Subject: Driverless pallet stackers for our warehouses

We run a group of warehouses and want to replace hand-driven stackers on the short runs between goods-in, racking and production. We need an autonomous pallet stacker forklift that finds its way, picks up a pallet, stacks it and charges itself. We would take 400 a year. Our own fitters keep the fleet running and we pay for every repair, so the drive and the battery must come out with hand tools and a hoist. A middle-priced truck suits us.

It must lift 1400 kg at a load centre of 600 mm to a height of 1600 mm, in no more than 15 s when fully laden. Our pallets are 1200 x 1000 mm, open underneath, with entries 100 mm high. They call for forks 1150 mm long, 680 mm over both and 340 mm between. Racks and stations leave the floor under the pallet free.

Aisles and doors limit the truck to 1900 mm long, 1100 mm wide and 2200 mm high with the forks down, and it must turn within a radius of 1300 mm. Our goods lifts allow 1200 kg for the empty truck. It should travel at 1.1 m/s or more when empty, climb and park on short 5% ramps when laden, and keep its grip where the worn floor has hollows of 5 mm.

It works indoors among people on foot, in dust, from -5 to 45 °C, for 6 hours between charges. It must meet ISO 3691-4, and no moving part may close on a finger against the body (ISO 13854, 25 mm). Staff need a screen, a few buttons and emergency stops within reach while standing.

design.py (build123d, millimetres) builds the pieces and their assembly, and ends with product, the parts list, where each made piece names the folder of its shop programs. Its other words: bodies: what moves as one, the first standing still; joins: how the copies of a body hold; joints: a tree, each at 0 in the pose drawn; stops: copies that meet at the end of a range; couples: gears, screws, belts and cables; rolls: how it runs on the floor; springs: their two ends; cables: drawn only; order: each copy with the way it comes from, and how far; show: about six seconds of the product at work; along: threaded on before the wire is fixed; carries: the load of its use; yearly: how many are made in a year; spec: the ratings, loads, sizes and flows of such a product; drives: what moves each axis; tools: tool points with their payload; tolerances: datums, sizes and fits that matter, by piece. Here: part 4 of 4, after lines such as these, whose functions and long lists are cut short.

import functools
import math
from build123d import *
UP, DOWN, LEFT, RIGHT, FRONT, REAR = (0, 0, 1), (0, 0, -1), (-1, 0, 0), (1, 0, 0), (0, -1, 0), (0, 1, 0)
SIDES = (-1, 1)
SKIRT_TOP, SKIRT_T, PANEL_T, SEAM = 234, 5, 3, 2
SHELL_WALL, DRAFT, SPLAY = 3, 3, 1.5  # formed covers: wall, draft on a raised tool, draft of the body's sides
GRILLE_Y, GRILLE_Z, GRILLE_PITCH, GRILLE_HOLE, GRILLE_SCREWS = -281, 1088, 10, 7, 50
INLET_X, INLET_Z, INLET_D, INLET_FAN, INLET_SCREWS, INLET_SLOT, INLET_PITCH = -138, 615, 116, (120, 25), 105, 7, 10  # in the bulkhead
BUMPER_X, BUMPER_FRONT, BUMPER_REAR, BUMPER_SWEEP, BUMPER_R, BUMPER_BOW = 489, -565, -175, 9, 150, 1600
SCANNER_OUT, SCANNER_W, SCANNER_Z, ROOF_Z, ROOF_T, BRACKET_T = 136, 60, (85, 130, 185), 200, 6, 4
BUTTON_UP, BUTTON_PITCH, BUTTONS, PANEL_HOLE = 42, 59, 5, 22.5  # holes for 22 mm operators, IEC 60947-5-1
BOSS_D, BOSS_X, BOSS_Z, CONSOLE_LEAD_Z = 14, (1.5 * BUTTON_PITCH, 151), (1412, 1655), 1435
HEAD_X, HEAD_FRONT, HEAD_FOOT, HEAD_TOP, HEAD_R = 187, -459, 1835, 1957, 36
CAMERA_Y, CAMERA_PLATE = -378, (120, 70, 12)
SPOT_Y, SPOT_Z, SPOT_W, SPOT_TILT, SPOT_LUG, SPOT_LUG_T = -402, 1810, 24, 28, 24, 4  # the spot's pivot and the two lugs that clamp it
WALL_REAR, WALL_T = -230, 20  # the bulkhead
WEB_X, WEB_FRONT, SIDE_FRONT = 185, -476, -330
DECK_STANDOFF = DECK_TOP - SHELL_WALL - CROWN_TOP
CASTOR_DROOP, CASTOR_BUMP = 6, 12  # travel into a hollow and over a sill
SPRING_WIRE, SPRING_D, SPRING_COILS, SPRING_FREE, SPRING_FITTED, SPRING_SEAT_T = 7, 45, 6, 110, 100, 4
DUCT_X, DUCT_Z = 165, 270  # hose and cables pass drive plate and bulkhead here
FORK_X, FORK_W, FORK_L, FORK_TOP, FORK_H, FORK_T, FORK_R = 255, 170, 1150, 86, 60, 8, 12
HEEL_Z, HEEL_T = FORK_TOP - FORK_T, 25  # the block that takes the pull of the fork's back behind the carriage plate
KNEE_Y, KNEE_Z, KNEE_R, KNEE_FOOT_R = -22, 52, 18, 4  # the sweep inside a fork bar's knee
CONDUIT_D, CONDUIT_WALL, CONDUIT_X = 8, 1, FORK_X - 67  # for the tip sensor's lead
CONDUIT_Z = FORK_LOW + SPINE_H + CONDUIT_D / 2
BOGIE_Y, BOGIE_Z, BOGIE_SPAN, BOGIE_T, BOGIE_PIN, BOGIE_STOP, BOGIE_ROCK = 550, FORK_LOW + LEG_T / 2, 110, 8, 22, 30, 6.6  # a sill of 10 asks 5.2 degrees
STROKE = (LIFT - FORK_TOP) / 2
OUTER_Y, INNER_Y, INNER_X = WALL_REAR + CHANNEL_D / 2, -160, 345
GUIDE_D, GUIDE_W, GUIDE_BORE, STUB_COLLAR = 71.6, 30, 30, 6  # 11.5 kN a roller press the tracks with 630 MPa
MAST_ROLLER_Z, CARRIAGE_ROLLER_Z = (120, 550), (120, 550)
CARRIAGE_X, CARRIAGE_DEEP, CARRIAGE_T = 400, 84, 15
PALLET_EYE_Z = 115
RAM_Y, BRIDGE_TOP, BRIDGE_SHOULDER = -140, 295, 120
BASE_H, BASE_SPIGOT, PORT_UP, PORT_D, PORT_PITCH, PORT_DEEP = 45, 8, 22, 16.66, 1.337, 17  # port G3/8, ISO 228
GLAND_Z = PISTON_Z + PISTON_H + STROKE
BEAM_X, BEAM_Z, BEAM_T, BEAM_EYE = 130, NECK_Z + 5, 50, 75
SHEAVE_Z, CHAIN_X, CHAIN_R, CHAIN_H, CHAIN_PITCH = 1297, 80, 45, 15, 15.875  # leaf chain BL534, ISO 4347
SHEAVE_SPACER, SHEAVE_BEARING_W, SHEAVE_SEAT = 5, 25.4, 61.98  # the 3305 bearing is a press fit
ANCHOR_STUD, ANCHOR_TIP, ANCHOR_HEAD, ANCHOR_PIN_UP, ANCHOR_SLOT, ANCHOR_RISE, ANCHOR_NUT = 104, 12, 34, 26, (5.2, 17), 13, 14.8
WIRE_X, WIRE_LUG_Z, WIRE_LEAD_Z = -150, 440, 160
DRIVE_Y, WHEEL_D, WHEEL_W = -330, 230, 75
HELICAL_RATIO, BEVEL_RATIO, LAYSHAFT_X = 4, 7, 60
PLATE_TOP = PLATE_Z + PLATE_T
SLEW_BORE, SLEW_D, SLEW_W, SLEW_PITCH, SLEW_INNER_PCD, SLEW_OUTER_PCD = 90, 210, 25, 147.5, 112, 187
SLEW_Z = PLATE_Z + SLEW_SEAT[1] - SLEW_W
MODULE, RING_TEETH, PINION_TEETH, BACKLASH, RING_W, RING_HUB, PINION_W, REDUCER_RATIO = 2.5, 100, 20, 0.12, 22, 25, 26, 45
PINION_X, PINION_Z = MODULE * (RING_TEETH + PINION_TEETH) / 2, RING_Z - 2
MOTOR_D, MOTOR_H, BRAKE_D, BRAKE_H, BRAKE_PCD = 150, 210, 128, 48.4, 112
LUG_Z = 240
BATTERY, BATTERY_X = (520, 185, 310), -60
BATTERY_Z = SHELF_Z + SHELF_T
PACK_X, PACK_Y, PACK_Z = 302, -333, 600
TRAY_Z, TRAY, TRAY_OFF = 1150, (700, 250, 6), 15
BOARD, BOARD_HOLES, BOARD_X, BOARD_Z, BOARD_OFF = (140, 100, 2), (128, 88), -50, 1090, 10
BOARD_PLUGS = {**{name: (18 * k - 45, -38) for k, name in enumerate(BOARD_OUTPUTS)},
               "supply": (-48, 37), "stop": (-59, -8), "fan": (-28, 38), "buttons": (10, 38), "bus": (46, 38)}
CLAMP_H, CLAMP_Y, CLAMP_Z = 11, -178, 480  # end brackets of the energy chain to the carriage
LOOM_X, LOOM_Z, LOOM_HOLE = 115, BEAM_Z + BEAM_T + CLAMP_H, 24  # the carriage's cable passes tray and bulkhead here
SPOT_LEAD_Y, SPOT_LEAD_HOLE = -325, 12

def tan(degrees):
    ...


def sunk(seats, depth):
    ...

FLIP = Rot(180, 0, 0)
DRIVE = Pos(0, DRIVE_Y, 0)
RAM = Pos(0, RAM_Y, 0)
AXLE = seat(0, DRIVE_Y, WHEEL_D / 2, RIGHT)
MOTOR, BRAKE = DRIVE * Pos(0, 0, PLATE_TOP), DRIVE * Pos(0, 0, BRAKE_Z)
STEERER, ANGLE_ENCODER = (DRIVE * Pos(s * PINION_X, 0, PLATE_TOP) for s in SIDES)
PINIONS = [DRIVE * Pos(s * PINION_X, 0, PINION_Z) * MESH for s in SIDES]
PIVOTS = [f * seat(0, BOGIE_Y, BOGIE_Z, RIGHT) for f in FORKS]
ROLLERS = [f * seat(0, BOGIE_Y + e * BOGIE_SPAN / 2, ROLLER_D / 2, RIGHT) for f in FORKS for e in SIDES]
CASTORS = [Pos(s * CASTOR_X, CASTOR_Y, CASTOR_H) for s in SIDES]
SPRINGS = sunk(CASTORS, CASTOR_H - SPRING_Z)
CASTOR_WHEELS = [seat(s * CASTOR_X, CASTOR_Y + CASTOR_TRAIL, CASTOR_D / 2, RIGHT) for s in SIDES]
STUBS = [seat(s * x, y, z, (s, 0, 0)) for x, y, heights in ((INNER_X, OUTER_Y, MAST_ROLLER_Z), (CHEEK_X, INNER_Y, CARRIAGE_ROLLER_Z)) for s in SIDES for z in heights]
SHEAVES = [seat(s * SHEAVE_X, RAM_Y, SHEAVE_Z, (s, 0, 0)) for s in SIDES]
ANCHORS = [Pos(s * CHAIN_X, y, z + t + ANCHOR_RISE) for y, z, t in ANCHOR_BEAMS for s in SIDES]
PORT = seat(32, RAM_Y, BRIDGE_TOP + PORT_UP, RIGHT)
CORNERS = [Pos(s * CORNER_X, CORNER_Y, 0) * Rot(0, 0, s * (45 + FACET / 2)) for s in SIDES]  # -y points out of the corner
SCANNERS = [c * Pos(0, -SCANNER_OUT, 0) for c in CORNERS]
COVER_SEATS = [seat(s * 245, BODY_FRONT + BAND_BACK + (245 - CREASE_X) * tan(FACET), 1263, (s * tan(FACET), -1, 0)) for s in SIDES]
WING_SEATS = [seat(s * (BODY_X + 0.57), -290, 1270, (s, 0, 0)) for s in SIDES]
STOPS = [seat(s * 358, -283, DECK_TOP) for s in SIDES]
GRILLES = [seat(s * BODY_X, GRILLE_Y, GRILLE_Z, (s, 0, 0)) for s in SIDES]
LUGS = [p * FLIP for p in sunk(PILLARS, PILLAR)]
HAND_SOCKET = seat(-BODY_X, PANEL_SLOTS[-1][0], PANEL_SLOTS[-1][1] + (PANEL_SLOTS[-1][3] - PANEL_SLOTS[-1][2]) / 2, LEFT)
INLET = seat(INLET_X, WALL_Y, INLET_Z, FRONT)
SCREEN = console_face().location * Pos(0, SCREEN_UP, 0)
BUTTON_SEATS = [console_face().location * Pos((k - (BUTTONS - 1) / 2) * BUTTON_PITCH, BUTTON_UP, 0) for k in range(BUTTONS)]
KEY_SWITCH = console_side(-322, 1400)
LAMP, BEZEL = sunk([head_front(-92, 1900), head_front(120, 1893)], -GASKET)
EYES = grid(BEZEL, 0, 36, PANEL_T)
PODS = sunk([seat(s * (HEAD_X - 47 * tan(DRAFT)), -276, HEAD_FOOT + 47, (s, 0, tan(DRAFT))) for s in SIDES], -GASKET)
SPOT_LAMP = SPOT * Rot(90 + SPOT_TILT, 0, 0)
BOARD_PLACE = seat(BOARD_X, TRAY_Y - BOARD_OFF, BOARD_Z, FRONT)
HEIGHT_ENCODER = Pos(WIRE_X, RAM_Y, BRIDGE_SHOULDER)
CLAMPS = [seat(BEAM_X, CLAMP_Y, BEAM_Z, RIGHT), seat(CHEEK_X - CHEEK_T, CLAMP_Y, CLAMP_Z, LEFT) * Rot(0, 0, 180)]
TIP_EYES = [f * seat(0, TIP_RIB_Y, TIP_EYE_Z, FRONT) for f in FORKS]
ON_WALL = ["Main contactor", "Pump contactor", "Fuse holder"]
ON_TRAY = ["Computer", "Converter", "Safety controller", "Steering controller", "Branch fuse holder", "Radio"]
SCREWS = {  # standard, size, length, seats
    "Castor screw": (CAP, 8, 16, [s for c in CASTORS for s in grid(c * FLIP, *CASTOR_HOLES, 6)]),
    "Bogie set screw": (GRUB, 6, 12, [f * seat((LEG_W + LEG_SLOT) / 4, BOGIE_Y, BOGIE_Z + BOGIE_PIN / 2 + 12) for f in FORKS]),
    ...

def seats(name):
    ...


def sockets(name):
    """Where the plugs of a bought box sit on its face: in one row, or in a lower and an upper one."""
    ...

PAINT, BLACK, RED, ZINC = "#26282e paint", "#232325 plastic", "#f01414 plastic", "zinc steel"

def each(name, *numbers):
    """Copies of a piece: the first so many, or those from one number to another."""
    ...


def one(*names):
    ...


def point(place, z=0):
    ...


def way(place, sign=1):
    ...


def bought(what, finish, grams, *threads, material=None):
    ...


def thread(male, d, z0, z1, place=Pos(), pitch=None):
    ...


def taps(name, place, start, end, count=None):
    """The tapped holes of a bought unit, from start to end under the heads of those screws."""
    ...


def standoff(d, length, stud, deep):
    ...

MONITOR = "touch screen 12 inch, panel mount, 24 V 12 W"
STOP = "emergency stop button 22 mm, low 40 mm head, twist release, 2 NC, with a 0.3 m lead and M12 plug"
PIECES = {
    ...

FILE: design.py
    "Rod wiper": bought("rod wiper 40 x 48 x 7", "black rubber", 5, material="rubber NBR"),
    "Piston seal": bought("polyurethane U-cup 40 x 50 x 7, 400 bar", "blue rubber", 5, material="polyurethane rubber"),
    "Guide band": {**bought("piston guide strip 15 x 1.5, cut for a 50 bore", "brown plastic", 6, material="PTFE"), "flexible": True},
    "Burst valve": bought("hose burst valve G3/8, 350 bar, with seal and hose nipple", ZINC, 90, thread(True, PORT_D, 0, -12), material="steel"),
    "Chain end link": bought("inner link of leaf chain BL534, 49 kN", "blackened steel", 22, material="steel"),
    "Chain pin": bought("leaf chain anchor pin 6 x 30, form ISO 2341 B, hardened", "blackened steel", 7.8, material="hardened steel"),
    "Chain pin washer": {"bought": "ISO7089 M6"},
    "Split pin": {**bought("split pin ISO1234 1.6 x 10, zinc-plated steel", ZINC, 0.17, material="mild steel"), "flexible": True},
    "Anchor lock nut": {"bought": "ISO4035 M16"},
    "Anchor nut": {"bought": "ISO4032 M16"},
    "Anchor jam nut": {"bought": "ISO4035 M16"},
    "Anchor split pin": {**bought("split pin ISO1234 2.5 x 20, zinc-plated steel", ZINC, 0.8, material="mild steel"), "flexible": True},
    "Power pack": bought("hydraulic power pack 24 V 3000 W, 11 l/min unloaded, 8 l/min at 180 bar, 5 l tank, filter, check, relief (200 bar) and proportional lowering valves", "grey paint", 23000),
    "Height encoder": bought("draw-wire safety encoder 2 m, CANopen Safety, PL d, 24 V 1 W", "aluminium", 450),
    "Tip sensor": bought("photoelectric sensor M12 x 1, 24 V 0.5 W", "chrome", 25, thread(True, 12, 0, 50, pitch=1), material="brass"),
    "Tip sensor nut": {"bought": "ISO4035 M12x1"},
    "Carriage node": bought("sensor hub, four M12 ports, 24 V 2 W", BLACK, 250),
    "Pallet sensor": bought("laser time-of-flight pallet camera, 24 V 8 W", "black paint", 500),
    "Battery": bought("lithium iron phosphate battery 24 V 230 Ah, steel case, with protection (BMS) on CAN, thermistors, 200 W heater, and charge switch with a 125 A fuse", "blue paint", 65000),
    "Traction controller": bought("AC motor controller 24 V 200 A, CANopen, safe torque off, key input with precharge", "aluminium", 1900),
    "Main contactor": bought("contactor 24 V 250 A, with mirror contact", BLACK, 450),
    "Pump contactor": bought("contactor 24 V 200 A, with mirror contact", BLACK, 420),
    "Fuse holder": bought("fuse holder with a 250 A fuse", BLACK, 180),
    "Branch fuse holder": bought("three-way fuse holder with 5 A, 15 A and 50 A fuses, feeds for 35 mm2", BLACK, 150),
    "Computer": bought("fanless industrial computer 24 V 45 W, Ethernet and CAN", "aluminium", 2200),
    "Converter": bought("isolated DC-DC converter 24 V to 24 V, 12 A, with remote on and off", "aluminium", 600),
    "Safety controller": bought("two-channel safety controller with safe motion monitor, CANopen Safety, 24 V 5 W", "yellow plastic", 500),
    "Steering controller": bought("servo controller 24 V 60 A, CANopen, safe torque off, key input with precharge", "aluminium", 600),
    "Radio": bought("Wi-Fi client 24 V 5 W, two antenna ports", "grey paint", 250),
    "Tray standoff": standoff(6, TRAY_OFF, 10, 9),
    "Guard standoff": standoff(6, TRAY_OFF, 10, 9),
    "Board standoff": standoff(3, BOARD_OFF, 6, 6),
    "Deck standoff": standoff(6, DECK_STANDOFF, 10, 12),
    "Tray grommet": bought("rubber grommet for a 24 hole in 6 sheet", "black rubber", 5, material="rubber EPDM"),
    "Head grommet": bought("rubber grommet for a 12 hole in 4 sheet", "black rubber", 1.2, material="rubber EPDM"),
    "Cover washer": {"bought": "ISO7089 M6", "finish": "blackened steel"},
    "Insert": {"bought": "INSERT M4x8"},
    "Touch screen": bought(MONITOR, BLACK, 2000, *taps("Screen screw", SCREEN, SHELL_WALL, 11), material="aluminium"),
    "Screen glass": bought(MONITOR, "#6e6e70 plastic", 250),
    "Push button": bought("lit push button 22 mm, flush, 24 V", "white plastic", 25, thread(True, 22, 0, -20)),
    "Key switch": bought("key switch 22 mm, off, automatic and manual, four contacts, 24 V 5 A", BLACK, 45, thread(True, 22, 0, -20)),
    "Marker lamp": bought("white LED marker lamp 58 mm, 22 mm mount, 24 V 3 W", "white plastic", 60, thread(True, 22, 0, -20)),
    "Antenna": bought("dome antenna 54 mm, 22 mm mount", BLACK, 90, thread(True, 22, 0, -16)),
    "Overhead sensor": bought("ultrasonic sensor M18 x 1, 24 V 1 W", BLACK, 40, thread(True, 18, 0, -30, pitch=1)),
    "Overhead sensor nut": bought("panel nut M18 x 1", BLACK, 2, thread(False, 18, 0, 4, pitch=1)),
    "Fitting gasket": bought("flat gasket 22 x 50 x 1.5", "black rubber", 3, material="rubber EPDM"),
    "Bezel gasket": bought("flat gasket 18 x 32 x 1.5", "black rubber", 1, material="rubber EPDM"),
    "Panel nut": bought("panel nut M22 x 1.5", BLACK, 3, thread(False, 22, 0, 5)),
    "Navigation camera": bought("wide-angle navigation camera, Ethernet, 24 V 4 W", "black paint", 380),
    "Spot lamp": bought("blue LED warning spot 24 V 6 W", "black paint", 300, *taps("Spot screw", SPOT_LAMP, SPOT_LUG_T, 14), material="aluminium"),
    "Safety scanner": bought("safety laser scanner, 270 degrees, 24 V 4 W", BLACK, 250, *taps("Scanner screw", SCANNERS[0], BRACKET_T, 12, 4), material="aluminium"),
    "Safety edge": bought("safety edge switch 32 x 22, 24 V, self-adhesive, 8k2 end resistor", "black rubber", 700, material="rubber EPDM"),
    "Speaker": bought("voice alarm 60 mm, 24 V 5 W", BLACK, 120, *taps("Grille screw", GRILLES[0], PANEL_T, 11, 4)),
    "Fan": bought("fan 60 x 25, 24 V 2 W, with threaded inserts", BLACK, 60, *taps("Grille screw", GRILLES[0], PANEL_T, 14, 4)),
    "Inlet fan": bought("axial fan 120 x 120 x 25, closed corners, 24 V 4 W, 135 m3/h", BLACK, 170),
    "Filter mat": bought("filter foam pad 116 x 17, 30 ppi, washable", "black rubber", 5, material="foam"),
    "Hand control socket": bought("panel socket M12, A-coded, 8 poles, M16 x 1.5 mount, 30 V 2 A", BLACK, 17, thread(True, 16, 0, -12, pitch=1.5), material="brass"),
    "Socket nut": bought("panel nut M16 x 1.5", "nickel", 3, thread(False, 16, 0, 3, pitch=1.5), material="brass"),
    "Cable lug": bought("tubular cable lug 25 mm2, M8", "copper", 14, material="copper"),
    "Cable clamp": bought("end bracket with strain relief for an 18 x 26 energy chain, two M4 screws", BLACK, 12, material="PA6"),
    "Terminal washer": bought("conical spring washer DIN 6796 M8, 8.4 x 18 x 2, as pressed flat", ZINC, 3.1, material="spring steel"),
    "Emergency stop button body": bought(STOP, "yellow plastic", 40, thread(True, 22, 0, -14)),
    "Emergency stop button head": bought(STOP, "#f0461e plastic", 14),
}


def joined(kind, host, *others):
    return [[other, host, kind] for other in others]


def paired(kind, these, hosts):
    """Each copy to its host; where there are fewer hosts, they share the copies in equal runs."""
    return [[copy, hosts[k * len(hosts) // len(these)], kind] for k, copy in enumerate(these)]


INNER_CHANNELS = one("Left inner channel", "Right inner channel")
BOSSES = each("Lower boss", 2) + each("Upper boss", 2)
JOINS = [  # MAG welds: butt welds at the fork tips, dressed flush; forks and heel blocks fully penetrated at the carriage plate, their toes ground; fillet welds elsewhere
    *joined("weld", "Base plate-1", "Bulkhead-1", *each("Web", 2), *each("Side plate", 2), *each("Skirt post", 2), *each("Leg", 2)),
    *joined("weld", "Bulkhead-1", *each("Web", 2), *each("Side plate", 2), *each("Castor ledge", 2), *each("Drive ledge", 2), *each("Leg", 2), *each("Outer channel", 2),
            *one("Battery shelf", "Shelf gusset", "Top plate", "Wheel guard", "Inlet grille")),
    *(j for name in ("Castor ledge", "Drive ledge", "Steering stop") for j in paired("weld", each(name, 2), each("Web", 2))),
    *(j for name in ("Castor ledge", "Drive ledge") for j in paired("weld", each(name, 2), each("Side plate", 2))),
    *joined("weld", "Battery shelf-1", "Shelf gusset-1", "Side plate-1"),
    *joined("weld", "Top plate-1", *each("Side plate", 2), *each("Cover tab", 2)),
    *joined("weld", "Cylinder bridge-1", *each("Leg", 2)),
    *paired("weld", each("Outer channel", 2), each("Leg", 2)),
    *paired("weld", each("Lifting eye", 2), each("Outer channel", 2)),
    *joined("weld", "Top tie-1", *INNER_CHANNELS, "Crosshead-1"),
    *joined("weld", "Lower tie-1", *INNER_CHANNELS),
    *paired("weld", each("Roller stub", 8), INNER_CHANNELS + each("Carriage cheek", 2)),
    *joined("weld", "Cylinder barrel-1", "Cylinder base-1", "Cylinder neck-1"),
    *joined("weld", "Carriage plate-1", *each("Fork bar", 4), *each("Fork", 2), *each("Heel block", 2), *each("Carriage cheek", 2), "Chain beam-1", "Carriage rim-1"),
    *paired("weld", each("Fork bar", 4), each("Heel block", 2)),
    *paired("weld", each("Carriage cheek", 2), each("Heel block", 2)),
    *joined("weld", "Carriage back-1", *each("Carriage cheek", 2), *each("Fork bar", 2, 3), "Carriage rim-1", "Wire lug-1"),
    *joined("weld", "Chain beam-1", *each("Fork bar", 2, 3)),
    *paired("weld", each("Fork bar", 4), each("Fork", 2)),
    *(j for name in ("Fork", "Tip band", "Tip rib") for j in paired("weld", each(name, 2), each("Tip plate", 2))),
    *paired("weld", each("Fork conduit", 2), each("Fork bar", 2, 3)),
    *paired("weld", each("Tip band", 2), each("Fork", 2)),
    *joined("weld", "Sensor hood-1", "Carriage rim-1", "Hood cap-1"),
    *joined("weld", "Tower post-1", "Tower foot-1", "Console back-1", "Head floor-1"),  # a 3 mm fillet under the head's floor
    *joined("weld", "Head floor-1", *each("Spot lug", 2)),
    *joined("weld", "Skirt-1", *each("Scanner roof", 2)),
    ["Bumper rail-1", "Bumper plate-1", "weld"],
    *paired("weld", each("Castor post", 2), each("Castor carrier", 2)),
    *paired("solder", each("Terminal pillar", 2), each("Charge contact", 2)),  # silver-brazed with a torch
    ["Safety edge-1", "Bumper rail-1", "glue"],
    *joined("glue", "Console shell-1", *BOSSES, *each("Lower boss", 3, 4)),
    *joined("glue", "Head shell-1", *each("Head block", 4)),
    *joined("glue", "Front cover-1", *each("Cover hook", 2)),
    *paired("press", each("Insert", 8), BOSSES + each("Head block", 4)),  # melted in with a hot tip
    *paired("press", each("Roller bearing outer ring", 8), each("Roller core", 4)),
    *paired("press", each("Axle pin", 8), each("Roller axle", 4)),
    *paired("press", each("Dowel", 4), each("Drive ledge", 2) + 2 * one("Top plate")),
    *paired("press", each("Bogie bush", 4), each("Bogie plate", 4)),  # a wrapped bush is sold oversize, and drawn as fitted
    *paired("press", each("Lower bush", 2) + each("Upper bush", 2), each("Castor ledge", 2) + each("Drive ledge", 2)),
    *paired("press", each("Bogie stop pin", 4), each("Leg", 2)),
    *paired("press", each("Thrust pad", 8), each("Roller stub", 8)),
    *paired("press", each("Sheave bearing outer ring", 2), each("Sheave", 2)),
    *joined("snap", "Sheave pin-1", *each("Sheave circlip", 2)),
    *paired("snap", one("Tray grommet", "Head grommet", "Neck ring"), one("Electronics tray", "Head floor", "Cylinder neck")),
    ["Screen glass-1", "Touch screen-1", "glue"],
    ["Rod wiper-1", "Cylinder gland-1", "press"],
]


def guides(first, last):
    return [c for name in ("Roller stub", "Guide bearing inner ring", "Thrust pad") for c in each(name, first, last)]


BODIES = {
    "chassis": ["Bulkhead-1"],  # the chains' end links pivot on their pins and are held upright by the chains, and buttons and fans move within their units
    "steering": one("Slewing bearing inner ring", "Ring gear", "Gearbox housing") + each("Ring gear screw") + each("Gearbox screw"),
    "drive wheel": one("Gearbox output", "Drive wheel centre", "Drive tyre") + each("Wheel screw"),
    "traction rotor": one("Traction motor rotor", "Gearbox input", "Brake disc") + each("Key", 3, 4),
    "steering pinion": one("Steering reducer output", "Pinion", "Key", "Pinion washer", "Pinion screw"),
    "layshaft": one("Gearbox layshaft"),
    "steering rotor": one("Steering motor rotor"),
    "encoder pinion": ["Angle encoder shaft-1", "Pinion-2", "Key-2", "Pinion washer-2", "Pinion screw-2"],
    "inner mast": [*INNER_CHANNELS, *guides(1, 4), *one("Top tie", "Lower tie", "Crosshead", "Sheave pin", "Piston", "Piston seal", "Guide band", "Piston rod"),
                   *(c for name in ("Crosshead set screw", "Sheave shim", "Sheave bearing inner ring", "Sheave circlip") for c in each(name, 2))],
    "carriage": [*guides(5, 8), *each("Fork bar", 4), *each("Tip sensor nut", 4), "Cable clamp-2", *each("Clamp screw", 3, 4),
                 *one("Carriage plate", "Carriage rim", "Carriage back", "Chain beam", "Wire lug", "Sensor hood", "Hood cap", "Carriage node", "Pallet sensor"),
                 *(c for name in ("Carriage cheek", "Fork", "Heel block", "Fork conduit", "Tip plate", "Tip band", "Tip rib", "Tip sensor", "Node screw", "Pallet sensor screw") for c in each(name, 2)),
                 *(c for name in ("Chain anchor", "Chain end link", "Chain pin", "Chain pin washer", "Split pin", "Anchor lock nut", "Anchor nut", "Anchor jam nut", "Anchor split pin")
                   for c in each(name, 3, 4))],
    **{f"sheave {k}": [f"Sheave-{k}", f"Sheave bearing outer ring-{k}"] for k in (1, 2)},
    **{f"guide roller {k}": [f"Guide roller-{k}"] for k in range(1, 9)},
    **{f"bogie {k}": [*(c for name in ("Bogie plate", "Bogie bush", "Roller axle") for c in each(name, 2 * k - 1, 2 * k)),
                      *(c for name in ("Roller bearing inner ring", "Roller shim", "Axle pin") for c in each(name, 4 * k - 3, 4 * k))] for k in (1, 2)},
    **{f"load roller {k}": [f"Roller core-{k}", f"Roller tread-{k}", *each("Roller bearing outer ring", 2 * k - 1, 2 * k)] for k in range(1, 5)},
    **{f"castor carrier {k}": [*(f"{name}-{k}" for name in ("Castor carrier", "Castor post", "Spring seat", "Castor plate")), *each("Castor screw", 4 * k - 3, 4 * k)] for k in (1, 2)},
    **{f"castor {k}": [f"Castor fork-{k}"] for k in (1, 2)},
    **{f"castor wheel {k}": [f"Castor wheel-{k}"] for k in (1, 2)},
}


def hinge(body, on, place, name=None, **more):
    return {"name": name or body, "type": "hinge", "on": on, "moves": body, "at": point(place), "axis": [abs(v) for v in way(place)], **more}


JOINTS = [
    hinge("steering", "chassis", DRIVE * Pos(0, 0, SLEW_Z + SLEW_W / 2), "steer", range=[-90, 90]),
    hinge("drive wheel", "steering", AXLE, "traction"),
    {"name": "mast", "type": "slide", "on": "chassis", "moves": "inner mast", "at": point(RAM, GLAND_Z), "axis": UP, "range": [0, STROKE]},
    {"name": "forks", "type": "slide", "on": "inner mast", "moves": "carriage", "at": [0, INNER_Y, sum(CARRIAGE_ROLLER_Z) / 2], "axis": UP, "range": [0, STROKE]},
    hinge("layshaft", "steering", DRIVE * Pos(LAYSHAFT_X, 0, LUG_Z)),
    hinge("traction rotor", "chassis", MOTOR),
    hinge("steering pinion", "chassis", PINIONS[0]),
    hinge("steering rotor", "chassis", STEERER),
    hinge("encoder pinion", "chassis", PINIONS[1]),
    *(hinge(f"sheave {k}", "inner mast", place) for k, place in enumerate(SHEAVES, 1)),
    *(hinge(f"guide roller {k}", "inner mast" if k < 5 else "carriage", place) for k, place in enumerate(sunk(STUBS, -STUB_COLLAR - GUIDE_W / 2), 1)),
    *(hinge(f"bogie {k}", "chassis", place, range=[-BOGIE_ROCK, BOGIE_ROCK]) for k, place in enumerate(PIVOTS, 1)),
    *(hinge(f"load roller {k}", f"bogie {(k + 1) // 2}", place) for k, place in enumerate(ROLLERS, 1)),
    *({"name": f"castor travel {k}", "type": "slide", "on": "chassis", "moves": f"castor carrier {k}", "at": point(place, SPRING_FITTED / 2), "axis": UP,
       "range": [-CASTOR_DROOP, CASTOR_BUMP]} for k, place in enumerate(SPRINGS, 1)),
    *(hinge(f"castor {k}", f"castor carrier {k}", place) for k, place in enumerate(CASTORS, 1)),
    *(hinge(f"castor wheel {k}", f"castor {k}", place) for k, place in enumerate(CASTOR_WHEELS, 1)),
]

COUPLES = [  # sheaves and guide rollers are turned by what runs on them and have no couple
    {"follows": "layshaft", "drive": "traction", "ratio": BEVEL_RATIO, "between": one("Gearbox layshaft", "Gearbox output"), "unit": True},
    {"follows": "traction rotor", "drive": "layshaft", "ratio": -HELICAL_RATIO, "between": one("Gearbox input", "Gearbox layshaft"), "unit": True},  # steering adds its own angle
    {"follows": "steering pinion", "drive": "steer", "ratio": -RING_TEETH / PINION_TEETH, "between": ["Pinion-1", "Ring gear-1"]},
    {"follows": "encoder pinion", "drive": "steer", "ratio": -RING_TEETH / PINION_TEETH, "between": ["Pinion-2", "Ring gear-1"]},
    {"follows": "steering rotor", "drive": "steering pinion", "ratio": REDUCER_RATIO, "between": one("Steering motor rotor", "Steering reducer output"), "unit": True},
    {"follows": "forks", "drive": "mast", "ratio": 1, "cable": True},  # the chains double the rod's travel
]


# Supply rails
#   Battery, 24 V 230 Ah, 250 A fuse, main contactor: traction controller 200 A peak and pump contactor 170 A, in turn; steering controller 45 A peak behind a 50 A fuse (10 mm2).
#     Every lead that has only the 250 A fuse before it is 35 mm2
#   Key rail, 24 V 1 A, behind a 5 A fuse and the key switch: the logic of both motor controllers, which precharge from it; the main contactor closes once both report full
#   Converter, 24 V 12 A, behind a 15 A fuse, turned on by the key switch: computer with screen, camera, radio and carriage node 3.3 A;
#     safety controller with its sensors and the three safety encoders 0.9 A; interface board 4 A
#   Stop rail, 24 V 3.1 A, on the interface board behind the safety controller's relays: brake and coils of both contactors, each with a fast clamp;
#     lowering valve, whose chopped current freewheels through a plain diode
#   Charging, 29 V 100 A, from the side contacts to the battery's own fuse and charge switch, which leaves them dead away from the charger (25 mm2)
#   Each load has its own return to the battery; the frame carries no current
# Drivers and inputs
#   CAN bus: interface board, computer, safety controller, steering controller, traction controller; on a short spur the battery's BMS, which reports its charge,
#     warns before it cuts off, and closes the charge switch when the computer has docked and the heater has brought the cells to 5 degrees
#   Traction controller: traction motor, the motor encoder's second output. Steering controller: steering motor and its encoder
#   Interface board: brake, lowering valve, pump and main contactor, marker lamp and spot, speaker, both fans, five buttons and the key's two modes
#   Safety controller: both stop buttons, both scanners, safety edge, overhead sensors, motor, angle and height encoders, the key's modes, the contactors' mirror contacts,
#     and the socket for the service hand control with its enabling switch. It switches the scanners' fields by speed and steering angle, and allows 0.3 m/s
#     forks first, by hand, and with the forks over 300 (ISO 3691-4)
#     Scanner or overhead sensor: the motor brakes on a monitored ramp, then the torque goes off and the brake closes; the main contactor stays in
#     Stop button, safety edge, overspeed or a missed ramp: the torque goes off and the stop rail opens at once; the contactors drop, the brake and the valve close
#   Computer: touch screen, navigation camera, radio with two antennas, carriage node with pallet sensor and tip sensors
# The battery's leads are single cores. Every other cable holds all the cores of its load; its plugs and the ties along its run are left out
PLUS, MINUS, SIGNAL = "red rubber", "black rubber", "grey rubber"


def laid(d, corners, body="chassis"):
    """Points and directions along straight runs, each corner rounded to a little over three diameters."""
    corners = [Vector(*c) for c in corners]
    runs = [(b - a).normalized() for a, b in zip(corners, corners[1:])]
    through = [(corners[0], runs[0])]
    for corner, before, after in zip(corners[1:], runs, runs[1:]):
        back = 3.1 * d * tan(before.get_angle(after) / 2)
        through += [(corner - before * back, before), (corner + after * back, after)]
    return [[body, [round(v, 1) for v in at], [round(v, 3) for v in heading]] for at, heading in (*through, (corners[-1], runs[-1]))]


def cable(d, finish, *corners, body="chassis"):
    return {"d": d, "finish": finish, "through": laid(d, corners, body)}


def plug(name, k, lane):
    """From a socket on a box or on the board straight out to the y of its lane."""
    x, y, z = point(BOARD_PLACE * Pos(*BOARD_PLUGS[k]), BOARD[2]) if name == "Board" else point(sockets(name)[k], 8)
    return [(x, y, z), (x, lane, z)]


def patch(d, finish, lane, start, end, *between):
    return cable(d, finish, *plug(*start, lane), *((x, lane, z) for x, z in between), *plug(*end, lane)[::-1])


def tail(place, depth, lead):
    """Into the back of a part that sits in a panel."""
    return [point(place, -depth - lead), point(place, -depth)]


def up_tower(start, lane, x, z, top):
    return [*plug(*start, lane), (x, lane, z), (x, -276, z), (x, -276, top)]


def down_side(start, lane, x, y, z):
    """Past an end of the battery."""
    return [*plug(*start, lane), (x, y, 1024), (x, y, z)]


def to_corner(s, y, z, *end):
    """Down past the drive plate, through the web, and out round the castor's spring."""
    x = s * (WEB_X - 7)
    return [(x, y, 420), (x, y, 255), (x, -285, z), (s * 228, -285, z), (s * 235, -375, z), *end]


def to_key(start, lane, x, z, k):
    """Up the tower, and through the post's hole, in its upper, middle or lower part, to the key switch."""
    top = CONSOLE_LEAD_Z + 7 * k
    return [*up_tower(start, lane, x, z, 1350), (-3, -268, 1385), (-3, -268, top), (-3, -312, top), (-110, -312, top), *tail(KEY_SWITCH * Pos(0, -5 * k), 30, 20)]


def energy_chain():
    """A loop that hangs between anchor beam and carriage; its bend rises half as far as the forks, as the inner mast does."""
    fixed, moving = (point(c, CLAMP_H) for c in CLAMPS)
    r = (moving[0] - fixed[0]) / 2
    bend = [["inner mast", [fixed[0] + r - r * math.cos(a), CLAMP_Y, BEAM_Z - STROKE - 10 - r * math.sin(a)], [math.sin(a), 0, -math.cos(a)]] for a in map(math.radians, range(0, 181, 30))]
    return [["chassis", fixed, DOWN], *bend, ["carriage", moving, UP]]


def over_sheave(x, fixed, moving):
    """From the chassis up over a sheave on the crosshead, and down to the carriage."""
    wrap = [["inner mast", [x, RAM_Y - CHAIN_R * math.cos(a), SHEAVE_Z + CHAIN_R * math.sin(a)], [0, math.sin(a), math.cos(a)]] for a in map(math.radians, range(0, 181, 30))]
    return [*fixed, *wrap, *moving]


def tip_lead(s, k):
    x, y, z = s * CONDUIT_X, (KNEE_Y - CARRIAGE_T) / 2, HEEL_Z - KNEE_R + 2
    return cable(3.5, SIGNAL, *plug("Carriage node", k, -66), (130 + 8 * s, -50, 500), (130 + 8 * s, -50, 440), (s * 135, -44, 250), (s * 135, -44, 160), (s * 150, y, z), (x, y, z),
                 (x, -2, CONDUIT_Z), (x, 940, CONDUIT_Z), *tail(TIP_EYES[s > 0] * FLIP, 22, 40), body="carriage")


LINK_TOP = ANCHOR_PIN_UP + CHAIN_PITCH
PLUG_X = [BATTERY_X + s * (BATTERY[0] / 2 + 22) for s in SIDES]
SCANNER_LEADS = [[point(c * Pos(0, y), z) for y, z in ((-30, 206), (-80, 172), (SCANNER_W / 2 - SCANNER_OUT, 172))] for c in CORNERS]
CABLES = [
    *({"d": CHAIN_H - 1, "finish": "blackened steel",  # leaf chains
       "through": over_sheave(s * CHAIN_X, [["chassis", point(ANCHORS[k], LINK_TOP), UP]], [["carriage", point(ANCHORS[k + 2], LINK_TOP), DOWN]])} for k, s in enumerate(SIDES)),
    cable(13.5, MINUS, (PACK_X - 74, PACK_Y + 20, PACK_Z + 32), (175, PACK_Y + 20, PACK_Z + 32), (DUCT_X, -266, 470), (DUCT_X, -266, DUCT_Z), (DUCT_X, -180, DUCT_Z),
          (130, RAM_Y, PORT.position.Z), point(PORT, 34)),  # compact two-braid hose DN6, 400 bar, least bend radius 40
    {"d": 1, "finish": "steel", "through": [["chassis", point(HEIGHT_ENCODER, 90), UP], ["carriage", [WIRE_X, RAM_Y, WIRE_LUG_Z + 3], UP]]},  # draw wire
    # power
    cable(10, PLUS, (PLUG_X[1], -350, 955), *plug("Fuse holder", 0, -340)[::-1]),
    patch(10, PLUS, -362, ("Fuse holder", 1), ("Main contactor", 0)),
    patch(10, PLUS, -362, ("Main contactor", 1), ("Pump contactor", 1)),
    cable(10, PLUS, *plug("Pump contactor", 0, -370), (PACK_X + 30, -370, PACK_Z + 280)),
    cable(10, MINUS, (PLUG_X[1], -370, 925), (PACK_X - 30, -370, 925), (PACK_X - 30, -370, PACK_Z + 280)),
    cable(10, PLUS, *plug("Main contactor", 1, -405), (262, -425, 800), (235, -440, 672), (-317, -425, 672), *plug("Traction controller", 1, -400)[::-1]),
    cable(10, MINUS, (PLUG_X[0] + 8, -378, BATTERY_Z + 205), (PLUG_X[0] + 8, -378, 660), *plug("Traction controller", 0, -378)[::-1]),
    cable(18, "orange rubber", *plug("Traction controller", 2, -420), (-120, -420, 490), (-32, -420, 490)),
    *(cable(8, finish, point(lug * Pos(-30, 0), 4.8), (-368, y, lug.position.Z), (-368, y, 780), (PLUG_X[0] + 8, y + 24, 850), (PLUG_X[0] + 8, y + 24, BATTERY_Z + 205))
      for finish, lug, y in zip((PLUS, MINUS), LUGS, (-358, -378))),
    patch(10, PLUS, -385, ("Main contactor", 1), ("Branch fuse holder", 3)),
    patch(6, PLUS, -362, ("Branch fuse holder", 4), ("Steering controller", 4)),
    cable(6, MINUS, (PLUG_X[1] - 10, -376, BATTERY_Z + 270), (PLUG_X[1] - 10, -376, 1030), *plug("Steering controller", 0, -376)[::-1]),
    patch(10, PLUS, -345, ("Fuse holder", 1), ("Branch fuse holder", 2), (240, 1030)),
    patch(4, PLUS, -340, ("Branch fuse holder", 0), ("Converter", 0), (30, 1020), (-287, 1020)),
    cable(4, PLUS, *to_key(("Branch fuse holder", 1), -334, 34, 1168, 1)),
    cable(4, PLUS, *to_key(("Steering controller", 5), -356, -27, 1152, -1)),
    cable(4, PLUS, *down_side(("Steering controller", 5), -392, 213, -392, 644), (-170, -392, 644), *plug("Traction controller", 6, -356)[::-1]),
    cable(4, MINUS, (PLUG_X[0] + 10, -378, BATTERY_Z + 270), (PLUG_X[0] + 10, -378, 1030), *plug("Converter", 1, -378)[::-1]),
    patch(5, MINUS, -372, ("Converter", 2), ("Computer", 0)),
    patch(5, MINUS, -348, ("Converter", 3), ("Safety controller", 0), (-190, 1113), (-110, 1113), (-60, 1150)),
    patch(6, MINUS, -356, ("Converter", 4), ("Board", "supply")),
    cable(3, SIGNAL, *to_key(("Converter", 5), -336, -33, 1160, 0)),
    # coils, lamps and buttons on the interface board
    cable(5, MINUS, *down_side(("Board", "brake"), -400, -330, -400, 650), (-32, -425, 650), (-32, -425, 585), point(BRAKE * Rot(0, 0, -120) * Pos(BRAKE_D / 2, 0), 35)),
    cable(5, MINUS, *down_side(("Board", "valve"), -424, 240, -424, 780), (PACK_X - 15, -420, 700), (PACK_X - 15, -420, PACK_Z + 50)),
    *(cable(4, MINUS, *plug("Board", name, lane), (x, lane, 1030), (x, -305, 1015), (x, -305, z), (322, -305, z)) for name, lane, x, z in (("pump", -356, 298, 912), ("main", -364, 306, 975))),
    cable(4, MINUS, *up_tower(("Board", "lamps"), -380, -12, 1180, 1900), *tail(LAMP, 30, 40)),
    cable(4, MINUS, *tail(LAMP, 30, 20)[::-1], (0, SPOT_LEAD_Y, 1880), (0, SPOT_LEAD_Y, 1822), *tail(SPOT_LAMP, 10, 14)),
    cable(4, MINUS, *plug("Board", "alarm", -388), (-345, -388, GRILLE_Z), (-345, GRILLE_Y, GRILLE_Z), point(GRILLES[0], -34)),
    cable(3, MINUS, *plug("Board", "fan", -330), (350, -330, 1148), (350, GRILLE_Y, GRILLE_Z), point(GRILLES[1], -28)),
    cable(3, MINUS, *down_side(("Board", "fan"), -394, -325, -394, 660), (INLET_X - 35, -320, 668), point(INLET * Pos(-35, 53), INLET_FAN[1])),
    cable(5, SIGNAL, *up_tower(("Board", "buttons"), -330, 4, 1200, CONSOLE_LEAD_Z), (4, -320, CONSOLE_LEAD_Z), *tail(BUTTON_SEATS[2], 30, 25)),
    *(cable(3, SIGNAL, *tail(a, 30, 14)[::-1], *tail(b, 30, 14)) for a, b in zip([KEY_SWITCH, *BUTTON_SEATS], BUTTON_SEATS)),
    # stop circuit
    patch(6, "yellow rubber", -372, ("Safety controller", 1), ("Board", "stop")),
    patch(5, "yellow rubber", -366, ("Safety controller", 8), ("Steering controller", 7)),
    cable(5, "yellow rubber", *down_side(("Steering controller", 7), -392, 206, -392, 651), (-200, -392, 651), *plug("Traction controller", 5, -350)[::-1]),
    cable(5, "yellow rubber", *plug("Safety controller", 10, -396), (0, -396, 1240), (-358, -340, 1245), *tail(STOPS[0], 38, 71)),
    cable(5, "yellow rubber", *plug("Safety controller", 17, -355), (358, -355, 1245), *tail(STOPS[1], 38, 71)),
    cable(5, "yellow rubber", *down_side(("Safety controller", 12), -408, -340, -408, 430), (-225, -300, 430), *to_corner(-1, -266, 206, *SCANNER_LEADS[0])),
    cable(5, "yellow rubber", *down_side(("Safety controller", 14), -400, 208, -400, 520), *to_corner(1, -261, 206, *SCANNER_LEADS[1])),
    cable(4, "yellow rubber", *down_side(("Safety controller", 15), -400, 216, -400, 510),
          *to_corner(1, -269, 194, *(point(CORNERS[1] * Pos(-38, y), z) for y, z in ((-10, 190), (-84, 172), (-84, 140), (-108, 90), (-125, 63), (-160, 63), (-170, 52))))),
    cable(4, "yellow rubber", *up_tower(("Safety controller", 11), -360, 28, 1262, 1875), *tail(EYES[0], 40, 40)),
    cable(4, "yellow rubber", *tail(EYES[0], 40, 18)[::-1], *tail(EYES[1], 40, 18)),
    cable(3, "yellow rubber", *to_key(("Safety controller", 9), -345, 8, 1245, 0.5)),
    cable(4, "yellow rubber", *plug("Safety controller", 16, -345), (340, -345, 1180), (340, -345, 1050), (340, -300, 1030), (340, -300, 1003)),  # mirror contacts, in series
    cable(3, "yellow rubber", (362, -305, 975), (373, -305, 975), (373, -305, 912), (362, -305, 912)),
    cable(5, "yellow rubber", *down_side(("Safety controller", 13), -402, -349, -402, HAND_SOCKET.position.Z), *tail(HAND_SOCKET, 15, 39)),
    # CAN bus
    patch(5, SIGNAL, -368, ("Board", "bus"), ("Computer", 1)),
    patch(5, SIGNAL, -368, ("Computer", 6), ("Safety controller", 2)),
    patch(5, SIGNAL, -352, ("Safety controller", 6), ("Steering controller", 6)),
    cable(5, SIGNAL, *down_side(("Steering controller", 6), -432, 206, -432, 430), (90, -445, 430), (-261, -440, 430), *plug("Traction controller", 4, -370)[::-1]),
    # steering motor and encoders
    *(cable(d, finish, *down_side(("Steering controller", k), y, 230, y, z), (-PINION_X, y, z), (-PINION_X, y, PLATE_TOP + up), point(STEERER * Pos(0, -46), up))
      for d, finish, k, y, z, up in ((10, "orange rubber", 2, -412, 639, 194), (5, SIGNAL, 3, -398, 631, 213))),
    cable(5, SIGNAL, *plug("Traction controller", 3, -365), (-220, -365, 612), (-90, DRIVE_Y, 612), (-29, DRIVE_Y, 612)),
    cable(5, "yellow rubber", *down_side(("Safety controller", 5), -392, 222, -392, 612), (90, DRIVE_Y, 612), (29, DRIVE_Y, 612)),
    cable(5, "yellow rubber", *down_side(("Safety controller", 4), -424, 212, -424, 500), *tail(ANGLE_ENCODER * FLIP, 82, 40)),
    cable(4, "yellow rubber", *down_side(("Safety controller", 3), -416, -332, -416, 440), (-215, -300, 440), (-DUCT_X, -266, 430), (-DUCT_X, -266, WIRE_LEAD_Z),
          (-DUCT_X, RAM_Y - 23, WIRE_LEAD_Z)),
    # computer
    cable(5, SIGNAL, *up_tower(("Computer", 2), -384, -4, 1232, CONSOLE_LEAD_Z), (-4, -316, CONSOLE_LEAD_Z), *tail(SCREEN, 38, 20)),
    cable(5, SIGNAL, *up_tower(("Computer", 3), -376, -20, 1250, 1890), (-20, CAMERA_Y + 25, 1890)),
    patch(5, SIGNAL, -392, ("Computer", 4), ("Radio", 0)),
    *(cable(3, MINUS, *up_tower(("Radio", k + 1), -325 - 8 * k, 12 + 8 * k, 1170, 1868), *tail(PODS[k], 16, 40)) for k in (0, 1)),
    {"d": 18, "finish": BLACK, "through": energy_chain()},  # energy chain 18 x 26
    {"d": 7, "finish": MINUS, "through": [  # the chain-rated cable in it bends on 8 diameters, and bears no pull
        *laid(7, [*plug("Computer", 5, -415), (LOOM_X, -415, LOOM_Z), (LOOM_X, WALL_REAR + 4, LOOM_Z), (BEAM_X + CLAMP_H, CLAMP_Y, LOOM_Z), point(CLAMPS[0], CLAMP_H)]),
        *energy_chain()[1:-1],
        *laid(7, [point(CLAMPS[1], CLAMP_H), point(CLAMPS[1] * Pos(0, 75), CLAMP_H), (240, -80, CLAMP_Z + 75), *plug("Carriage node", 3, -80)[::-1]], "carriage")]},
    cable(5, SIGNAL, *plug("Carriage node", 0, -70), (150, -50, 500), (150, -50, 440), (141, -44, 250), (141, -44, PALLET_EYE_Z), (50, -44, PALLET_EYE_Z), body="carriage"),
    tip_lead(-1, 1),
    tip_lead(1, 2),
    cable(5, SIGNAL, *plug("Computer", 1, -366), (PLUG_X[0] + 10, -366, 1150), (PLUG_X[0] + 10, -366, BATTERY_Z + 270)),  # CAN spur to the battery's BMS
]


def put(names, source=None, travel=100):
    names = [names] if isinstance(names, str) else names
    return {"put": names, **({"from": source, "travel": travel} if source else {})}


def fitted(names, places, travel=100, sign=1):
    """Each copy comes in along the z of its own place."""
    return [put(name, way(place, sign), travel) for name, place in zip(names, places)]


def sideways(name, travel=100, first=1):
    return [put(f"{name}-{first}", LEFT, travel), put(f"{name}-{first + 1}", RIGHT, travel)]


def driven(name, first=1, last=None):
    """Screws go in along their axes, those that point the same way in one step."""
    steps = {}
    for k, place in list(enumerate(seats(name), 1))[first - 1:last]:
        steps.setdefault(tuple(v + 0.0 for v in way(place)), []).append(f"{name}-{k}")
    return [put(names, source, SCREWS[name][2] + 15) for source, names in steps.items()]


def group(name, steps, source=None, travel=100, path=None):
    return [{"group": name, "steps": steps}, {"put": ["@" + name], "path": path} if path else put("@" + name, source, travel)]


def load_roller(k):
    rings = [[f"Roller bearing inner ring-{n}", f"Roller bearing outer ring-{n}"] for n in (2 * k - 1, 2 * k)]
    return group(f"load roller {k}", [put([f"Roller core-{k}", f"Roller tread-{k}"]), put(rings[0], LEFT), put(rings[1], RIGHT), put(f"Roller axle-{k}", RIGHT),
                                      *sideways("Roller shim", first=2 * k - 1)], RIGHT)


def bogie(k):
    near, far = 2 * k - 1, 2 * k
    return [*group(f"bogie {k}", [put(f"Bogie plate-{near}"), put(f"Bogie bush-{near}", RIGHT), *load_roller(near), *load_roller(far),
                                  put(f"Bogie plate-{far}", RIGHT), put(f"Bogie bush-{far}", RIGHT), put(each("Axle pin", 4 * k - 3, 4 * k), DOWN)], UP),
            put(f"Bogie pin-{k}", RIGHT, 140), *sideways("Bogie stop pin", 40, near)]


def anchor(k):
    return [*group(f"anchor {k}", [put(f"Chain anchor-{k}"), put(f"Anchor lock nut-{k}", DOWN), put(f"Chain end link-{k}", UP), put(f"Chain pin-{k}", RIGHT),
                                   put(f"Chain pin washer-{k}", LEFT), {"put": [f"Split pin-{k}"], "in_place": "opened"}], path=[[0, 0, 93], [0, -150, 0]]),
            put(f"Anchor nut-{k}", DOWN, 70), put(f"Anchor jam nut-{k}", DOWN, 55), {"put": [f"Anchor split pin-{k}"], "in_place": "opened"}]


def castor(k):
    """The free spring goes in between the ledges; the shoulder screws draw the post up against it."""
    return [put([f"Lower bush-{k}", f"Upper bush-{k}"], UP, 40),
            *group(f"spring {k}", [put(f"Castor spring-{k}"), put(f"Spring seat-{k}", DOWN), put(f"Spring seat-{k + 2}", UP)], FRONT, 250),
            *group(f"castor {k}", [put(f"Castor carrier-{k}"), put(f"Castor post-{k}", UP), put([f"Castor {part}-{k}" for part in ("plate", "fork", "wheel")], DOWN),
                                   *driven("Castor screw", 4 * k - 3, 4 * k)], DOWN, 330),
            put(each("Shoulder screw", 2 * k - 1, 2 * k), DOWN, 150)]

def pinion_unit(k, parts):
    key = [round(v, 5) for v in PINIONS[k - 1].x_axis.direction]
    return group(f"pinion unit {k}", [put(parts), put(f"Key-{k}", key), put(f"Pinion-{k}", DOWN), put(f"Pinion washer-{k}", DOWN), *driven("Pinion screw", k, k)], UP, 400)


def scanner(k):
    return [*group(f"scanner {k}", [put(f"Scanner bracket-{k}"), put(f"Safety scanner-{k}", DOWN), *driven("Scanner screw", 4 * k - 3, 4 * k)],
                   [round(-v, 5) for v in SCANNERS[k - 1].y_axis.direction], 200), *driven("Roof screw", 2 * k - 1, 2 * k)]


CHASSIS_STEPS = [
    put("Base plate-1"), put("Bulkhead-1", UP), put(one("Wheel guard", "Inlet grille"), REAR), put(each("Web", 2), FRONT, 300), put(each("Castor ledge", 2), FRONT, 300), *sideways("Side plate"),
    put(each("Skirt post", 2), FRONT), put(each("Steering stop", 2), FRONT, 200), put(each("Drive ledge", 2), FRONT, 300), put("Battery shelf-1", FRONT, 300),
    put("Shelf gusset-1", FRONT, 300), put("Top plate-1", UP), put(each("Cover tab", 2), FRONT), put(each("Leg", 2), REAR), put("Cylinder bridge-1", UP, 1400),
    *sideways("Outer channel"), put(each("Lifting eye", 2), REAR), *driven("Eye screw"), put(each("Dowel", 4), UP, 40),
]
DRIVE_STEPS = [
    put("Drive plate-1"), put(one("Slewing bearing outer ring", "Slewing bearing inner ring"), DOWN), *driven("Slewing screw"),
    put(each("Guard standoff", 2), DOWN), put("Guard lid-1", DOWN), *driven("Guard screw"), put("Ring gear-1", DOWN), *driven("Ring gear screw"),
    put(one("Gearbox housing", "Gearbox input", "Gearbox layshaft", "Gearbox output"), DOWN), *driven("Gearbox screw"), put(one("Drive wheel centre", "Drive tyre"), LEFT, 450), *driven("Wheel screw"),
    *group("traction motor", [put(one("Traction motor stator", "Traction motor rotor")), put(each("Key", 3, 4), RIGHT, 120), put(one("Brake body", "Brake disc"), UP),
                              *driven("Brake screw"), put("Motor encoder-1", UP), *driven("Motor encoder screw")], UP), *driven("Motor screw"),
    *pinion_unit(1, one("Steering motor stator", "Steering motor rotor", "Steering reducer output")), *pinion_unit(2, one("Angle encoder", "Angle encoder shaft")),
    *driven("Flange screw"),
]
GUIDE_RINGS = [[f"Guide bearing inner ring-{k}", f"Guide roller-{k}"] for k in range(1, 9)]
CYLINDER_STEPS = [
    put("Cylinder barrel-1"), put("Cylinder base-1", DOWN), put("Cylinder neck-1", UP),
    *group("rod", [put("Piston-1"), put("Guide band-1", DOWN), put("Piston seal-1", DOWN), put("Piston rod-1", UP)], UP, 900),
    put("Cylinder gland-1", UP, 150), put("Rod wiper-1", UP), put("Burst valve-1", RIGHT), put("Neck ring-1", UP, 150), put("Anchor beam-1", UP, 150), *anchor(1), *anchor(2),
    put("Cable clamp-1", RIGHT), *driven("Clamp screw", 1, 2),
]
CARRIAGE_STEPS = [
    put("Carriage plate-1"), put(each("Heel block", 2), FRONT), put(each("Carriage cheek", 2), FRONT), put(each("Fork bar", 4), FRONT, 1200), put("Chain beam-1", FRONT, 250),
    put(each("Fork conduit", 2), UP, 600), put(each("Fork", 2), UP, 600), put("Carriage back-1", UP, 300), put("Carriage rim-1", UP, 600), put("Wire lug-1", FRONT, 150),
    *fitted(each("Roller stub", 5, 8), STUBS[4:], 150),
    put(each("Tip plate", 2), REAR), put(each("Tip rib", 2), DOWN), put(each("Tip band", 2), DOWN), put("Sensor hood-1", UP, 150), put("Hood cap-1", UP),
    *fitted(GUIDE_RINGS[4:], STUBS[4:]), *fitted(each("Thrust pad", 5, 8), STUBS[4:]),
    put(each("Tip sensor nut", 3, 4), DOWN), put(each("Tip sensor", 2), FRONT, 60), put(each("Tip sensor nut", 2), FRONT, 40),
    put("Pallet sensor-1", FRONT, 250), *driven("Pallet sensor screw"), put("Carriage node-1", FRONT, 250), *driven("Node screw"), *anchor(3), *anchor(4),
    put("Cable clamp-2", LEFT), *driven("Clamp screw", 3),
]
MAST_STEPS = [
    put("Top tie-1"), put(INNER_CHANNELS, DOWN), put("Lower tie-1", FRONT), put("Crosshead-1", REAR), *fitted(each("Roller stub", 4), STUBS),
    *fitted(GUIDE_RINGS[:4], STUBS), *fitted(each("Thrust pad", 4), STUBS), put("Sheave pin-1", RIGHT, 180), *driven("Crosshead set screw", 2), *sideways("Sheave shim"),
    *(step for k, place in enumerate(SHEAVES, 1) for step in group(
        f"sheave {k}", [put(f"Sheave-{k}"), put([f"Sheave bearing inner ring-{k}", f"Sheave bearing outer ring-{k}"], way(place))], way(place))),
    *sideways("Sheave circlip"),
    *group("cylinder", CYLINDER_STEPS, path=[[0, 0, -60], [0, 300, 0]]), *driven("Crosshead set screw", 1, 1), *group("carriage", CARRIAGE_STEPS, DOWN, 900),
]
TRAY_STEPS = [
    put("Electronics tray-1"), put("Tray grommet-1", FRONT), put(each("Board standoff", 4), FRONT), put("Interface board-1", FRONT), *driven("Board screw"), put(one(*ON_TRAY), FRONT), *driven("Unit screw"),
]
TOWER_STEPS = [put("Tower post-1"), put("Tower foot-1", DOWN), put("Head floor-1", UP), put("Console back-1", FRONT, 200), put(each("Spot lug", 2), FRONT), put("Head grommet-1", DOWN)]
CONSOLE_STEPS = [
    put("Console shell-1"), put(BOSSES + each("Lower boss", 3, 4), REAR), put(each("Insert", 4), REAR), put("Key switch-1", way(KEY_SWITCH)), put("Panel nut-6", way(KEY_SWITCH, -1), 35),
    put(each("Push button", BUTTONS), way(SCREEN)), put(each("Panel nut", BUTTONS), way(SCREEN, -1)), put(one("Touch screen", "Screen glass"), way(SCREEN)), *driven("Screen screw"),
]
HEAD_STEPS = [
    put("Head shell-1"), put(each("Head block", 4), DOWN), put(each("Insert", 5, 8), DOWN),
    *fitted(each("Fitting gasket", 3) + each("Bezel gasket", 2), [LAMP, *PODS, *EYES]), *fitted(["Marker lamp-1", *each("Antenna", 2)], [LAMP, *PODS]),
    *fitted(each("Panel nut", 7, 9), [LAMP, *PODS], 35, -1), put("Sensor bezel-1", way(BEZEL)), put(each("Overhead sensor", 2), way(BEZEL)),
    put(each("Overhead sensor nut", 2), way(BEZEL, -1), 45),
]
CONTACT_STEPS = [
    put("Charge block-1"), *(step for k in (1, 2) for step in group(f"contact {k}", [put(f"Charge contact-{k}"), put(f"Terminal pillar-{k}", RIGHT)], LEFT)), *driven("Contact screw"),
]
ORDER = [
    *CHASSIS_STEPS, *bogie(1), *bogie(2), *driven("Bogie set screw"),
    *castor(1), *castor(2),
    *group("charging side", [put("Charging panel-1"), put("Speaker-1", RIGHT), *driven("Grille screw", 1, 4), put("Hand control socket-1", LEFT), put("Socket nut-1", RIGHT)], LEFT),
    *driven("Panel screw", 1, 3), *group("contacts", CONTACT_STEPS, LEFT), *driven("Charge block screw"),
    put(each("Cable lug", 2), RIGHT), put(each("Terminal washer", 2), RIGHT), *driven("Terminal screw"),
    put("Filter mat-1", FRONT), put(one("Inlet fan", "Power pack"), FRONT, 300), *driven("Inlet fan screw"), *driven("Power pack screw"),
    *group("drive unit", DRIVE_STEPS, path=[[0, 0, 53], [0, -400, 0]]), *driven("Drive plate screw"),
    put("Height encoder-1", UP, 1400), *driven("Height encoder screw"),
    *group("lift", MAST_STEPS, UP, 1500), *driven("Anchor beam screw"),
    put(one("Traction controller", *ON_WALL), FRONT, 300), *driven("Controller screw"), *driven("Contactor screw"),
    put(each("Tray standoff", 4), FRONT, 300), *group("electronics", TRAY_STEPS, path=[[0, -50, 0], [0, 0, -20], [0, -30, 0], [0, 0, -20], [0, -250, 0]]), *driven("Tray screw"),
    *group("tower", TOWER_STEPS, UP, 200), *({"put": each("Tower screw", k, k + 1), "path": [[0, 0, 32], [s * 450, 0, 20]]} for k, s in zip((1, 3), SIDES)),
    put(each("Deck standoff", 8), UP),
    *group("console", CONSOLE_STEPS, FRONT, 300), *driven("Console screw"),
    put("Camera plate-1", UP), *driven("Camera plate screw"), put("Navigation camera-1", UP), *driven("Camera screw"),
    put("Spot lamp-1", FRONT, 150), *driven("Spot screw"),
    *group("head", HEAD_STEPS, UP, 200), *driven("Head screw"),
    put("Battery-1", FRONT, 300), *driven("Battery screw"),
    *group("skirt", [put("Skirt-1"), put(each("Scanner roof", 2), UP), *scanner(1), *scanner(2)], FRONT, 450), *driven("Skirt screw"),
    *group("bumper", [put("Bumper plate-1"), put("Bumper rail-1", DOWN), put("Safety edge-1", FRONT, 450)], FRONT, 450),
    *({"put": each("Bumper screw", k, k + 2), "path": [[0, 0, 25], [s * 100, -100, 0]]} for k, s in zip((1, 4), SIDES)),
    *group("fan side", [put("Fan panel-1"), put("Fan-1", LEFT), *driven("Grille screw", 5)], RIGHT), *driven("Panel screw", 4),
    *group("deck", [put("Deck-1"), *(put([f"Emergency stop button body-{k}", f"Emergency stop button head-{k}"], UP) for k in (1, 2)), put(each("Panel nut", 10, 11), DOWN)], FRONT, 400),
    put(each("Cover washer", 5, 8), UP), *driven("Deck screw"),
    *group("cover", [put("Front cover-1"), put(each("Cover hook", 2), REAR, 300)], path=[[0, 0, 14], [0, -400, 0]]),
    *fitted(each("Cover washer", 4), COVER_SEATS + WING_SEATS), *driven("Cover screw"),
]

PAYLOAD, LOAD_CENTRE = 1400, 600

product = {
    "name": "Autonomous pallet stacker forklift",
    "yearly": 400,
    "pieces": PIECES,
    "bodies": BODIES,
    "joins": JOINS,
    "joints": JOINTS,
    "couples": COUPLES,
    "stops": [  # the steering's lug meets its stops 3 degrees past the range; the chains, set at their anchors, end the carriage's travel
        {"joint": "mast", "at": 0, "between": one("Piston", "Cylinder base")},
        {"joint": "mast", "at": STROKE, "between": one("Piston", "Cylinder gland")},
        *({"joint": f"bogie {k}", "at": s * BOGIE_ROCK, "between": [f"Bogie plate-{2 * k}", f"Bogie stop pin-{2 * k}"]} for k in (1, 2) for s in SIDES),
        *({"joint": f"castor travel {k}", "at": at, "between": [f"Castor carrier-{k}", stop]}
          for k in (1, 2) for at, stop in ((-CASTOR_DROOP, f"Shoulder screw-{2 * k}"), (CASTOR_BUMP, f"Castor ledge-{k}"))),
    ],
    "springs": [{"copy": f"Castor spring-{k}", "from": [f"castor carrier {k}", point(place)], "to": ["chassis", point(place, SPRING_FITTED)]} for k, place in enumerate(SPRINGS, 1)],
    "drives": [
        {"joint": "traction", "by": one("Traction motor stator", "Traction motor rotor"), "rated": 125, "peak": 350, "speed": 643, "brake": True, "with": "steer"},  # 4.8 N m x 28 x 0.93; 1.3 m/s
        {"joint": "steer", "by": one("Steering motor stator", "Steering motor rotor"), "rated": 200, "peak": 400, "speed": 55},  # 1.27 N m x 45 x 5, held to the reducer's rating
        # 180 bar, and the relief valve's 200; payload and weights ask 31.3 kN, with friction 34. 88 mm/s is the empty speed: at 180 bar the pump gives 68 mm/s, for 2.8 kW and 150 A.
        # Its brake is the power pack's check valve
        {"joint": "mast", "by": one("Cylinder barrel", "Piston rod"), "rated": 35300, "peak": 39200, "speed": 88, "brake": True},
    ],
    "tools": [{"on": "Fork-2", "at": [FORK_X - 50, LOAD_CENTRE, FORK_TOP], "payload_kg": PAYLOAD / 2}, {"on": "Fork-1", "at": [50 - FORK_X, LOAD_CENTRE, FORK_TOP], "payload_kg": PAYLOAD / 2}],
    "carries": [{"on": each("Fork", 2), "newtons": round(PAYLOAD * 9.81)}],
    "rolls": {"along": FRONT, "driven_by": "traction",
              "wheels": [["traction", "Drive tyre-1"], *([f"load roller {k}", f"Roller tread-{k}"] for k in range(1, 5)), *([f"castor wheel {k}", f"Castor wheel-{k}"] for k in (1, 2))]},
    "tolerances": {  # the sheave's bearing seat is N7
        "together": [["Drive plate", "Drive ledge"], ["Tower foot", "Top plate"]],
        "Sheave": {"features": [{"at": [SHEAVE_SEAT / 2, 0, SHEAVE_BEARING_W / 2], "size": [-0.02, 0.01]}]},
    },
    "cables": CABLES,
    "order": ORDER,  # weldments are coated before anything is fitted to them; chains, hose and cables are laid as their ends go in
    "show": [
        {"move": {"traction": -300}, "seconds": 1.2},
        {"move": {"mast": 80}, "seconds": 0.6},
        {"move": {"traction": 0}, "seconds": 1.2},
        {"move": {"steer": 90}, "seconds": 0.7},
        {"move": {"steer": 0, "mast": STROKE}, "seconds": 2},
        {"move": {"traction": -200}, "seconds": 0.8},
        {"move": {"traction": 0, "mast": 0}, "seconds": 1.8},
    ],
    "spec": {"size": [2 * BUMPER_X, FORK_L - BUMPER_FRONT, HEAD_TOP], "grams": 1000000, "volts": 24, "watts": 700, "run_hours": 6, "celsius": [-5, 45],
             "loads": [{"in": "Cylinder barrel-1", "bar": 200}]},
}
